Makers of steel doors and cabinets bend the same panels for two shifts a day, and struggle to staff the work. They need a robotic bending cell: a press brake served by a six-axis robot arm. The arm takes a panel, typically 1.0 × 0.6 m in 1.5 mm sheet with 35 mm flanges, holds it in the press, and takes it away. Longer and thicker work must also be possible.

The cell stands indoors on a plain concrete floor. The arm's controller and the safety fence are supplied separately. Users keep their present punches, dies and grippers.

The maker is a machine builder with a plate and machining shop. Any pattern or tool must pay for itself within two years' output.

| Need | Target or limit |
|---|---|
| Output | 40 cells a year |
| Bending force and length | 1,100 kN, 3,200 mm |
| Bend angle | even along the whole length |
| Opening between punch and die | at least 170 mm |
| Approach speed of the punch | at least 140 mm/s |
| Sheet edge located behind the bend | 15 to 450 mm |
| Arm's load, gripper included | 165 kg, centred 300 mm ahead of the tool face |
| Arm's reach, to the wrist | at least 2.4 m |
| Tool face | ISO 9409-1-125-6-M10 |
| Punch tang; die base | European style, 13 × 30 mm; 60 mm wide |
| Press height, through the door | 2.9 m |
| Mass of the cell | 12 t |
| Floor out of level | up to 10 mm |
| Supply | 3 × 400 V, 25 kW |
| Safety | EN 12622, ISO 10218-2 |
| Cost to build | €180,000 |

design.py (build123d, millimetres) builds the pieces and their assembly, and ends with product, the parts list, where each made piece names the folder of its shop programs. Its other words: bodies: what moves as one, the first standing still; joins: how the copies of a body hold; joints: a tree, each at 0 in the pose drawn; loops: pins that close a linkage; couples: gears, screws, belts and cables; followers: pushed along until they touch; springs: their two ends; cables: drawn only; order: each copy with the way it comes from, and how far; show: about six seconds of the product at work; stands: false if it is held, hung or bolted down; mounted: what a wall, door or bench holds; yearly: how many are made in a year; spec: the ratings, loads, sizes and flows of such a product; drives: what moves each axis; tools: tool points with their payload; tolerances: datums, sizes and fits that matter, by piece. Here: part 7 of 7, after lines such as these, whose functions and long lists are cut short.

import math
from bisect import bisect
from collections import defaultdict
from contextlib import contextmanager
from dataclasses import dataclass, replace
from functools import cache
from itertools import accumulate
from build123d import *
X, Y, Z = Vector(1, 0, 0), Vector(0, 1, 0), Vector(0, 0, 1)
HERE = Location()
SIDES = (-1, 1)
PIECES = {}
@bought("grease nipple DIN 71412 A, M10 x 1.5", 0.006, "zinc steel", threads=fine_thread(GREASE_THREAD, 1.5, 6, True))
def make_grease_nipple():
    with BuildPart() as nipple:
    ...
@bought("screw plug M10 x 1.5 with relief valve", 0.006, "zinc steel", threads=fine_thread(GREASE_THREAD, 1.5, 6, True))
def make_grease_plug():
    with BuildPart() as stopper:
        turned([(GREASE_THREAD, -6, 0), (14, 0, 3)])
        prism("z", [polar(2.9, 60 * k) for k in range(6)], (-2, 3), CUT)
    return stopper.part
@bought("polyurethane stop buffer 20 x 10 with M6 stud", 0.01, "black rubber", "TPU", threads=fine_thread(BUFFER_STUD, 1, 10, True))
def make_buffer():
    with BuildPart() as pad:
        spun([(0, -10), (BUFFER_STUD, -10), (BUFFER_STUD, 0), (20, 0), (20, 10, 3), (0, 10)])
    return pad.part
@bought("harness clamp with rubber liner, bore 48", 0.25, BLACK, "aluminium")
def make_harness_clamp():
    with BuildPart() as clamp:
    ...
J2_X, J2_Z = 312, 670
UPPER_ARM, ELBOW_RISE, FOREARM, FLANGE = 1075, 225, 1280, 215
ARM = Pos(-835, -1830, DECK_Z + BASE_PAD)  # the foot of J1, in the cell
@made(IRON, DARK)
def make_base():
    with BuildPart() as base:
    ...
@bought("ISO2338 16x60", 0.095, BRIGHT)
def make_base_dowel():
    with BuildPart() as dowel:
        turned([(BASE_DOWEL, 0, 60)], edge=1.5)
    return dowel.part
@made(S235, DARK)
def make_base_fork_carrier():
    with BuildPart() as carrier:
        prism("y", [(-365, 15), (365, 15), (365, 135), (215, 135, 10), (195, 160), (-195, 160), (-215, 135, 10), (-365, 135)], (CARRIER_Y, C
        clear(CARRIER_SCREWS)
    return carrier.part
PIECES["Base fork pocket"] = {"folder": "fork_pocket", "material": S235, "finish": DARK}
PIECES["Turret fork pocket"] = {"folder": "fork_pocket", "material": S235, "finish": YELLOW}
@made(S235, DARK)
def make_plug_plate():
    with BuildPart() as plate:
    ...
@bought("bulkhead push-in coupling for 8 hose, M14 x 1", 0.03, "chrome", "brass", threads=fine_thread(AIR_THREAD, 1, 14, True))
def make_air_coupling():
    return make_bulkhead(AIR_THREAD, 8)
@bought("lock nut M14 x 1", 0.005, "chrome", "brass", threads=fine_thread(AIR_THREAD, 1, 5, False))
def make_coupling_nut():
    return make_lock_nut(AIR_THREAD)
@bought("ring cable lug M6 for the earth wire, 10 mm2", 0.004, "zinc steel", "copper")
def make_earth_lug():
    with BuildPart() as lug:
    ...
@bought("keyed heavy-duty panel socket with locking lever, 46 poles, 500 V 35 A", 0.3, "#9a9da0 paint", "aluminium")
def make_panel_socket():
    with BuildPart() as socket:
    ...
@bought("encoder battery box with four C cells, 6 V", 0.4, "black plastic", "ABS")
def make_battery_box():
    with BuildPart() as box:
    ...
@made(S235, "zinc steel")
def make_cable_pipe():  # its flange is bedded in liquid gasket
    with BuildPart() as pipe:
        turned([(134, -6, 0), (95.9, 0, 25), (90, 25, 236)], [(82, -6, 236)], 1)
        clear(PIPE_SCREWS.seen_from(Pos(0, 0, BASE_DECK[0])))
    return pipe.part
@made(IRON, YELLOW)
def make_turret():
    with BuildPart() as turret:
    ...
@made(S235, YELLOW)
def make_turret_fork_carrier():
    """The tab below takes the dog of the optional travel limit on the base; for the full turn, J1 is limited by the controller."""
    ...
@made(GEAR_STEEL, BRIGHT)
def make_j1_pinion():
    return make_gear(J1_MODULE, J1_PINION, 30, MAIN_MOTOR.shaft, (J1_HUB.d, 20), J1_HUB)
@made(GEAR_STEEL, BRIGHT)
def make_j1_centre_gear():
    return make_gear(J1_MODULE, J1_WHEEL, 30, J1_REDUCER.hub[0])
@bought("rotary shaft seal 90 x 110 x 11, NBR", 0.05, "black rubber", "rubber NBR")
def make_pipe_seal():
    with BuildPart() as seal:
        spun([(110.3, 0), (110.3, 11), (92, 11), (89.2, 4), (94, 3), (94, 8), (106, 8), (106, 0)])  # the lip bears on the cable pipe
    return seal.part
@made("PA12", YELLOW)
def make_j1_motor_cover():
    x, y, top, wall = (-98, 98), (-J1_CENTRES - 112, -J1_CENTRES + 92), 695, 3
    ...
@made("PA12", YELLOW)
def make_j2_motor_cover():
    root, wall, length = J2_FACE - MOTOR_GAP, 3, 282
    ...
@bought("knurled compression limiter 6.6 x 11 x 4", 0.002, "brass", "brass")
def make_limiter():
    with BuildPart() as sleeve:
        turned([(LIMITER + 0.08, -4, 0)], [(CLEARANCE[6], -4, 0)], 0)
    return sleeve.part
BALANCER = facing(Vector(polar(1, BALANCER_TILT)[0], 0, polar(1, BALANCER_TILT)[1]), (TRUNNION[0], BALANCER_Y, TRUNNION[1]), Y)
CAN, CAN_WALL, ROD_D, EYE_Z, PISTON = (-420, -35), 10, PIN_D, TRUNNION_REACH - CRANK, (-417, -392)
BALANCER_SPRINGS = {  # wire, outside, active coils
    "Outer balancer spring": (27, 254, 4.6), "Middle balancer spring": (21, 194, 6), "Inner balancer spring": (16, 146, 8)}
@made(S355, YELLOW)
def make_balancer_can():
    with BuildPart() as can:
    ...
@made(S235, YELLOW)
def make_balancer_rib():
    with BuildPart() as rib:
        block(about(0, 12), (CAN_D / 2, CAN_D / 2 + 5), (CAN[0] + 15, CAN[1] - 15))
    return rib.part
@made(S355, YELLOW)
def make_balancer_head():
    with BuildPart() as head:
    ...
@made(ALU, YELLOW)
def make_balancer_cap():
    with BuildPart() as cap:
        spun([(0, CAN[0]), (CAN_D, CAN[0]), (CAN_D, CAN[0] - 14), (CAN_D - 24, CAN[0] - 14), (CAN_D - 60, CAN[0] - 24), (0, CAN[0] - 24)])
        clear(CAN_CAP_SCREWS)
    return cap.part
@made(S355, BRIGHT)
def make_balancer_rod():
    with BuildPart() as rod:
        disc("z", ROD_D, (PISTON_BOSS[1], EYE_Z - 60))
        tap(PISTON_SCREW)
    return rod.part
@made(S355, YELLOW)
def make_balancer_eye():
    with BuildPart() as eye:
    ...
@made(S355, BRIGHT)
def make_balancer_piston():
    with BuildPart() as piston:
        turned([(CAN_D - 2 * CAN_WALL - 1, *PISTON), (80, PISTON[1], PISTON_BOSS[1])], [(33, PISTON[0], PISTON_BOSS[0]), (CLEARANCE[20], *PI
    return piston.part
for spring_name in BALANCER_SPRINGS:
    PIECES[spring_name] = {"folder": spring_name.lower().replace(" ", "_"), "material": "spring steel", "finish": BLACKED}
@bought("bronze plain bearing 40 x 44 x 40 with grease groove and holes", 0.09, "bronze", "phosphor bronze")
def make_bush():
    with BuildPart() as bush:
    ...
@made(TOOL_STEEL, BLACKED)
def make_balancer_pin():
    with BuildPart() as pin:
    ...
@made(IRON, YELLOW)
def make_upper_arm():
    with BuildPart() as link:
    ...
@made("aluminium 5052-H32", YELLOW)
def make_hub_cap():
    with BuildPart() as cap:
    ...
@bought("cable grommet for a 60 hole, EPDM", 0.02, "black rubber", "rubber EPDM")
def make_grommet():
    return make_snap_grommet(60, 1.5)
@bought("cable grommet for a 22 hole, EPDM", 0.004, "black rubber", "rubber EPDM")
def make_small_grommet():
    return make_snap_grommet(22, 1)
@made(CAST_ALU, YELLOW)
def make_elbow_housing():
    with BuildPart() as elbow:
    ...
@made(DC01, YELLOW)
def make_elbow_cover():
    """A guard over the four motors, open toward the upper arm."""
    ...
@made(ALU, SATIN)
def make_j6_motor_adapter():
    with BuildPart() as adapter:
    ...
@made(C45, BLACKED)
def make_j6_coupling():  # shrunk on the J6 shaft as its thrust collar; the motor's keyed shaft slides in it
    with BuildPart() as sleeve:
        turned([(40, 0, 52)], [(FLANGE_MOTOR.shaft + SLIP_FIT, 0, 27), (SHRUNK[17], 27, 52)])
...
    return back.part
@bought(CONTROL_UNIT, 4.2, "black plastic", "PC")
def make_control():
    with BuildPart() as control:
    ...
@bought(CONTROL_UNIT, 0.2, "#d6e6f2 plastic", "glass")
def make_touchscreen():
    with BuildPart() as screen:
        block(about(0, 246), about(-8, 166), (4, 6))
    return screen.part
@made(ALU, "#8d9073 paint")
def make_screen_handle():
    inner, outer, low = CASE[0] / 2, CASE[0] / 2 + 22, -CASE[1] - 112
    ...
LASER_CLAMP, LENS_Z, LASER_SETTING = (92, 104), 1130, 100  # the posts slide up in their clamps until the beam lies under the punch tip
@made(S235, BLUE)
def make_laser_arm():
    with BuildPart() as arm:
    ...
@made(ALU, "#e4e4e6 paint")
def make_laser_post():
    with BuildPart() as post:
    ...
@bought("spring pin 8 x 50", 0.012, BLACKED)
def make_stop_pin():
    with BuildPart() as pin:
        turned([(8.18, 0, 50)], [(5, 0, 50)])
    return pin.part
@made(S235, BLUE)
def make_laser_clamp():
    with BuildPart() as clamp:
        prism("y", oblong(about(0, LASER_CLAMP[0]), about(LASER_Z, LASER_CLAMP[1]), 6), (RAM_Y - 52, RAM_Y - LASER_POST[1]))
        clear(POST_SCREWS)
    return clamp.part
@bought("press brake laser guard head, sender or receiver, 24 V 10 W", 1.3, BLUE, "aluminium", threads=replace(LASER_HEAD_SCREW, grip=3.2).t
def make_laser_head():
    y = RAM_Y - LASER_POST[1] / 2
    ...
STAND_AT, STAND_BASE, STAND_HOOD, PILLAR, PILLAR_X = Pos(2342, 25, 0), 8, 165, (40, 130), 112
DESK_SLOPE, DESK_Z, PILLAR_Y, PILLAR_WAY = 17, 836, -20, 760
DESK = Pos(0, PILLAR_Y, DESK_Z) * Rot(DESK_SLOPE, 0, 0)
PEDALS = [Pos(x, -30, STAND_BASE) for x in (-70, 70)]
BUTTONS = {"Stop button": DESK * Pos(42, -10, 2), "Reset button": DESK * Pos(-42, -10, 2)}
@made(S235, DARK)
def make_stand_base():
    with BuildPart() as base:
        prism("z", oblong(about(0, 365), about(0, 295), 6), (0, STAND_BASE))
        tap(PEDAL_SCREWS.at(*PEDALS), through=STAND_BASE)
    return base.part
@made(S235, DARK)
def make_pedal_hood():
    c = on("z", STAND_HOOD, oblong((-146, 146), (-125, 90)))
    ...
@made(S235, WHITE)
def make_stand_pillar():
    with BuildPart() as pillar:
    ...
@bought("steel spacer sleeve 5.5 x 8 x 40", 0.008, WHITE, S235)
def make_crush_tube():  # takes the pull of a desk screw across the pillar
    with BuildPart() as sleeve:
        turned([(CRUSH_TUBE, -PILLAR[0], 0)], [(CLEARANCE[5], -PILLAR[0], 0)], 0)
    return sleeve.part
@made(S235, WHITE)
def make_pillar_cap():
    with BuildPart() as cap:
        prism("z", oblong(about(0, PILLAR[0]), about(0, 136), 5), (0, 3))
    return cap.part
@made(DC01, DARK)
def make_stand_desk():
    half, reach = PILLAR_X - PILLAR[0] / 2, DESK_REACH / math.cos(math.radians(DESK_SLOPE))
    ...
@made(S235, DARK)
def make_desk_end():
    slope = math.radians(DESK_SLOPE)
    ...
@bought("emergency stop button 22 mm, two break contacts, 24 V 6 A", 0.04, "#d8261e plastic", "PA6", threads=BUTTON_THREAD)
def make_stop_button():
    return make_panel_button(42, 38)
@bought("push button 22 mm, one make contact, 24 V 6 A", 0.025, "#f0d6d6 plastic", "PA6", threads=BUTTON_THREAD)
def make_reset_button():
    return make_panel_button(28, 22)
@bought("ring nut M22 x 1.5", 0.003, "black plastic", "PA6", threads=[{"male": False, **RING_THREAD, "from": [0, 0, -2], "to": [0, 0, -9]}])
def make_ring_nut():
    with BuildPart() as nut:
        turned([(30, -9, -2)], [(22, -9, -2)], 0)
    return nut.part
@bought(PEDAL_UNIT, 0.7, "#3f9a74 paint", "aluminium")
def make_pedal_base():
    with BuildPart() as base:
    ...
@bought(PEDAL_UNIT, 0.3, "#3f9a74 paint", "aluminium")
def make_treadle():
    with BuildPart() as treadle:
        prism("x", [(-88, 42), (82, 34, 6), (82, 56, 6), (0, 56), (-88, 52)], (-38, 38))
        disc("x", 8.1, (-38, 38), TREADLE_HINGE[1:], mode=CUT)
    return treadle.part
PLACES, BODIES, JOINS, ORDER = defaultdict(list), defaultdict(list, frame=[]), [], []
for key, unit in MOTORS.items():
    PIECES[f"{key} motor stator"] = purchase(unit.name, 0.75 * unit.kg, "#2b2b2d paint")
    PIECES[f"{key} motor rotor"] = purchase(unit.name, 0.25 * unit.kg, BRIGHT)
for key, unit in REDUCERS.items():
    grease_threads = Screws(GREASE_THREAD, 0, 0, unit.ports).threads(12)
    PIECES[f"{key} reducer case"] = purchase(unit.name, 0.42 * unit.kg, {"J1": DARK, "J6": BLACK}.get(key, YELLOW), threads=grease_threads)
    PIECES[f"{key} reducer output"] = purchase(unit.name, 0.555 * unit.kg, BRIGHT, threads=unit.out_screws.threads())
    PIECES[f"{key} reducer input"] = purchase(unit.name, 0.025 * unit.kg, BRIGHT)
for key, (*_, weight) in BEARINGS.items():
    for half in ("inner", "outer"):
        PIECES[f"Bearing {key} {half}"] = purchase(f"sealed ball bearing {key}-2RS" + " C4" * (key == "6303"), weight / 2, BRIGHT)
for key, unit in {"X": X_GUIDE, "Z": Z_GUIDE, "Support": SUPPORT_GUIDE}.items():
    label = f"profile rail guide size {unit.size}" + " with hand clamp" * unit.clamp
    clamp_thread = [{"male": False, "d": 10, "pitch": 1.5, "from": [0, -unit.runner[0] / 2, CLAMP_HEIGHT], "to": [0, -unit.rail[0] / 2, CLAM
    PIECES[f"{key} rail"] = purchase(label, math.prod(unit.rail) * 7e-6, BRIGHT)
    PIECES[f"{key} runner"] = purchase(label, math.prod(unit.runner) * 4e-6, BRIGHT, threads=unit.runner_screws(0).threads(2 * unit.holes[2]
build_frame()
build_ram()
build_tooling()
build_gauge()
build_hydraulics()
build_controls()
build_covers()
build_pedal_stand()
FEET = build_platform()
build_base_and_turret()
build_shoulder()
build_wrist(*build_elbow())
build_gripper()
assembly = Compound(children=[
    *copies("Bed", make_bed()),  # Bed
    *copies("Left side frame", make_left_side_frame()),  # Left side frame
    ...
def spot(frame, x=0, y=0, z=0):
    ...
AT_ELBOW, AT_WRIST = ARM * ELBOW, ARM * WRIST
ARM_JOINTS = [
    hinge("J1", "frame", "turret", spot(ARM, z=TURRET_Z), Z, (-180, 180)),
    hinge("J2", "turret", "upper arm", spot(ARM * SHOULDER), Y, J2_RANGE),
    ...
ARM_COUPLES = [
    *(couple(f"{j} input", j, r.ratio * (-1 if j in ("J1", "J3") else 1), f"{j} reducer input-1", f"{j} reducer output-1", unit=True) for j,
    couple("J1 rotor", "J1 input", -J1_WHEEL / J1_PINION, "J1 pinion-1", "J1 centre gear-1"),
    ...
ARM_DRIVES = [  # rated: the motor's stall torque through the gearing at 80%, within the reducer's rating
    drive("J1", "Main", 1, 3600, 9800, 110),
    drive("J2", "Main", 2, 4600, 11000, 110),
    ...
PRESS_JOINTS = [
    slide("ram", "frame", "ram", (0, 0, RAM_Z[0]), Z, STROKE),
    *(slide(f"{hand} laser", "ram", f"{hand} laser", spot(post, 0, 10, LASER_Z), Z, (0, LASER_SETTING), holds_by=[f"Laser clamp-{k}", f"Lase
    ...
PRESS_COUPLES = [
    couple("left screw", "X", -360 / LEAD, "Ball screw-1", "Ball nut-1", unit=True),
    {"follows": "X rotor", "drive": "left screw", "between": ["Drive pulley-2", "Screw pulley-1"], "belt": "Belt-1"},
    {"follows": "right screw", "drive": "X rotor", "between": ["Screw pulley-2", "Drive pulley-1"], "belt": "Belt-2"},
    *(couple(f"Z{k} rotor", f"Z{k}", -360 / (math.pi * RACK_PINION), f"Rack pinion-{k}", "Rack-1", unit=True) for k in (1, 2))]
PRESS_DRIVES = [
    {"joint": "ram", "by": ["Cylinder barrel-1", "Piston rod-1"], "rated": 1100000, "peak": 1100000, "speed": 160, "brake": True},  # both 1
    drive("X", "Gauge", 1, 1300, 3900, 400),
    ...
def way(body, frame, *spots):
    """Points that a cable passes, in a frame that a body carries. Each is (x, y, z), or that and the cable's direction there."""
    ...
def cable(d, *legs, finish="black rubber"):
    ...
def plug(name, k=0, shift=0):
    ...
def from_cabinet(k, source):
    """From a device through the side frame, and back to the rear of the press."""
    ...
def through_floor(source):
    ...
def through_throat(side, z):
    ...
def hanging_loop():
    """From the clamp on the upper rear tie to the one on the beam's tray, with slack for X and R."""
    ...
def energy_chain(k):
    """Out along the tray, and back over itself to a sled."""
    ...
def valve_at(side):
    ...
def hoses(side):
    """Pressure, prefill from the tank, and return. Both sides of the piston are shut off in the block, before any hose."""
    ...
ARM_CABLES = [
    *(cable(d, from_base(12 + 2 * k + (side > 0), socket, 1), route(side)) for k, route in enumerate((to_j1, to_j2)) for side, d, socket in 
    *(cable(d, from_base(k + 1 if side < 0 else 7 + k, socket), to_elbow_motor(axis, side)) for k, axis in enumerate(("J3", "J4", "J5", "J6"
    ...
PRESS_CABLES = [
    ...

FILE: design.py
    cable(44, hanging_loop(), finish="black plastic"), *(cable(CHAIN_D, energy_chain(k), finish="black plastic") for k in (1, 2)),
    cable(7, from_cabinet(13, plug("Valve amplifier", shift=24)), way("frame", HERE, (1140, 1160, 1750, Z), (0, 1150, 2000, -X), (-380, 1110, 2260), (-400, 780, 2260, -Y)), way("frame", MANIFOLD_AT, (0, 90, 128, -Y))),
    cable(6, from_cabinet(6, plug("Valve amplifier", shift=36)), through_throat(1, 1290), way("frame", HERE, (1650, 200, 1000), (1720, 38, CROWN_Z, -Y))),
    *(cable(5, from_cabinet(16 + side, plug("Valve amplifier", shift=-36 + 6 * side)), through_throat(side, 1335), way("ram", HERE, (side * 1475, 280, 1500, Z), (side * 1456, 190, READER_Z - 75, Z), (side * 1456, 190, READER_Z - 28, Z))) for side in SIDES),
    *(cable(6, from_cabinet(20 + side, plug("Safety relay", shift=9 * side)), through_throat(side, 1320), way("ram", HERE, (side * 1700, 250, 1450)),
            way(body, HERE, (side * LASER_X, RAM_Y, 1600, Vector(0, -1, -0.5)), (side * (LASER_X + 15), 10, 1540, -Z), (side * (LASER_X + 15), 10, 1201, -Z))) for side, body in zip(SIDES, ("left laser", "right laser"))),
    *(cable(5, from_cabinet(24 + side, plug("Safety relay", shift=16 * side)), through_throat(side, 1305), way("frame", HERE, (side * 1750, 540, 1400), (side * GUARD_X, 578, HINGE_Z[1], X * side))) for side in SIDES),
    *(cable(5, way("frame", HERE, *((side * (GUARD_X - inset), 578, z, along) for inset, z, along in (
        (0, HINGE_Z[1], X * -side), (30, HINGE_Z[1] - 40, -Z), (30, HINGE_Z[0] + 40, -Z), (0, HINGE_Z[0], X * side))))) for side in SIDES),
    cable(8, from_cabinet(27, plug("Valve amplifier", shift=50)), way("frame", HERE, (1250, 1130, 1600, Z), (1250, 1120, 1820, Z), (1250, 1000, 1890, -Y), (1330, *PENDANT_WAY, X), (1440, *PENDANT_WAY, X), (SWIVEL_AT.position.X, SWIVEL_AT.position.Y, 1945, Z)),
          way("pendant", PENDANT, (45, 0, 0, X), (PENDANT_REACH - 45, 0, 0, X), (PENDANT_REACH, 0, -45, -Z), (PENDANT_REACH, 0, DROP_Z[0] - 50, -Z)), way("pendant", SCREEN, (0, -5, -68, -Z))),
    cable(8, through_floor(plug("Safety relay", shift=22)), way("frame", HERE, (1750, 800, 4, X)), way("stand", STAND_AT, (0, 300, 4, -Y), (0, 112, 60, -Y), (0, 74, 60, -Y), (PILLAR_X, PILLAR_Y, STAND_HOOD, Z), (PILLAR_X + 6, PILLAR_Y, 740, Z), (PILLAR_X - PILLAR[0] / 2, PILLAR_Y, PILLAR_WAY, -X)),
          way("stand", STAND_AT * BUTTONS["Stop button"], (0, 0, -45, Z))),
    cable(4, way("stand", STAND_AT * BUTTONS["Stop button"], (4, 0, -45, -Z)), way("stand", STAND_AT * DESK, (0, -10, -85, -X)), way("stand", STAND_AT * BUTTONS["Reset button"], (0, 0, -45, Z))),
    *(cable(5, way("stand", STAND_AT, (0, 74, 60, -Y), (place.position.X * 0.2, 60, 30), (place.position.X * 0.6, 78, 14)), way("stand", STAND_AT * place, (0, 92, 12, -Y))) for place in PEDALS),
    cable(24, way("frame", PUMP_AT, (-430, -60, 150, -Y)), way("frame", MANIFOLD_AT, (90, 0, 50, -X))),
    *hoses(-1), *hoses(1)]

# ---------------------------------------------------------------- One bend: the arm lays the panel on the die against the gauge, and the ram comes down on it


def reach(radius, height):
    """J2, J3 and J5 that put the wrist at a place with the tool straight down."""
    x, z, forearm = radius - J2_X, height - J2_Z, math.hypot(FOREARM, ELBOW_RISE)
    span = math.hypot(x, z)
    angle = lambda a, b, c: math.degrees(math.acos((a * a + b * b - c * c) / (2 * a * b)))
    j2 = 90 - math.degrees(math.atan2(z, x)) - angle(UPPER_ARM, span, forearm)
    j3 = angle(UPPER_ARM, forearm, span) - 90 - math.degrees(math.atan2(ELBOW_RISE, FOREARM))
    return {"J2": round(j2, 2), "J3": round(j3, 2), "J5": round(j2 - j3 - 90, 2)}


PANEL_STOP = 30  # the fingers stand this far behind the bend line
ON_DIE = (PANEL_STOP - 1 - PANEL[1] / 2 - ARM.position.Y, DIE_TOP + 0.5 + PANEL[2] + CUP_FACE + FLANGE - ARM.position.Z)
OVER_DIE, DRAWN_BACK = reach(ON_DIE[0], ON_DIE[1] + 45), reach(1250, ON_DIE[1] + 55)
BEAM_SET = PUNCH_TIP - 10 - LENS_Z
SHOW = [
    {"move": {**DRAWN_BACK, "X": 200, "R": 60, "Z1": -1080, "Z2": -1210, "left laser": BEAM_SET, "right laser": BEAM_SET}, "seconds": 1},
    {"move": {"J1": 90, "X": PANEL_STOP - GAUGE_Y - TIP_Y, "R": 15, "V": 2}, "seconds": 1},
    {"move": OVER_DIE, "seconds": 0.5},
    {"move": reach(*ON_DIE), "seconds": 0.3},
    {"move": {"ram": DIE_TOP + PANEL[2] + 1 - PUNCH_TIP}, "seconds": 0.7},
    {"move": {"ram": 0}, "seconds": 0.5},
    {"move": OVER_DIE, "seconds": 0.3},
    {"move": DRAWN_BACK, "seconds": 0.5},
    {"move": {"J1": 0, "J6": 90, "X": 0, "R": 0, "V": 0}, "seconds": 1},
    {"move": {"J2": 0, "J3": 0, "J4": -90, "J5": 0, "Z1": 0, "Z2": 0, "left laser": 0, "right laser": 0}, "seconds": 1},
    {"move": {"J4": 0, "J6": 0}, "seconds": 0.5}]

product = {
    "name": "Robotic press brake bending cell",
    "yearly": 40,
    "pieces": {name: PIECES[name] for name in PLACES},
    "bodies": dict(BODIES),
    "joins": JOINS,
    "joints": ARM_JOINTS + PRESS_JOINTS,
    "couples": ARM_COUPLES + PRESS_COUPLES,
    "drives": ARM_DRIVES + PRESS_DRIVES,
    "loops": [{"between": ["balancer rod", "upper arm"], "at": spot(ARM * BALANCER, z=EYE_Z), "axis": list(Y)}],
    "springs": [{"copy": f"{name}-1", "from": ["balancer rod", spot(ARM * BALANCER, z=PISTON[1])], "to": ["balancer", spot(ARM * BALANCER, z=CAN[1])]} for name in BALANCER_SPRINGS],
    "followers": [{"joint": "crown", "between": ["Centre wedge-2", "Centre wedge-1"], "toward": -1}],
    "tools": [{"on": "Tool flange-1", "at": spot(AT_WRIST * TOOL_AT), "payload_kg": 165}],
    "cables": ARM_CABLES + PRESS_CABLES,
    "order": ORDER,
    "tolerances": {"together": [["Base", "Deck"]]},
    "show": SHOW,
    "spec": {
        "grams": 10_000_000,  # an estimate: press 8 t, arm 1.17 t, platform and gripper 0.83 t
        "volts": 400,
        "watts": 25_000,
        "mates": [["Tool flange-1", "PCD 125"]],
        "flows": [{"of": "hydraulic oil", "bar": 275, "in": spot(valve_at(-1), z=8), "out": spot(CYLINDERS[0], z=CAP_STOP - 4), "bore": 40}],
        "loads": [{"in": "Cylinder barrel-1", "bar": 275}]},
    "stands": False,
    "mounted": [f"Press foot-{k}" for k in range(1, 5)] + FEET,
}
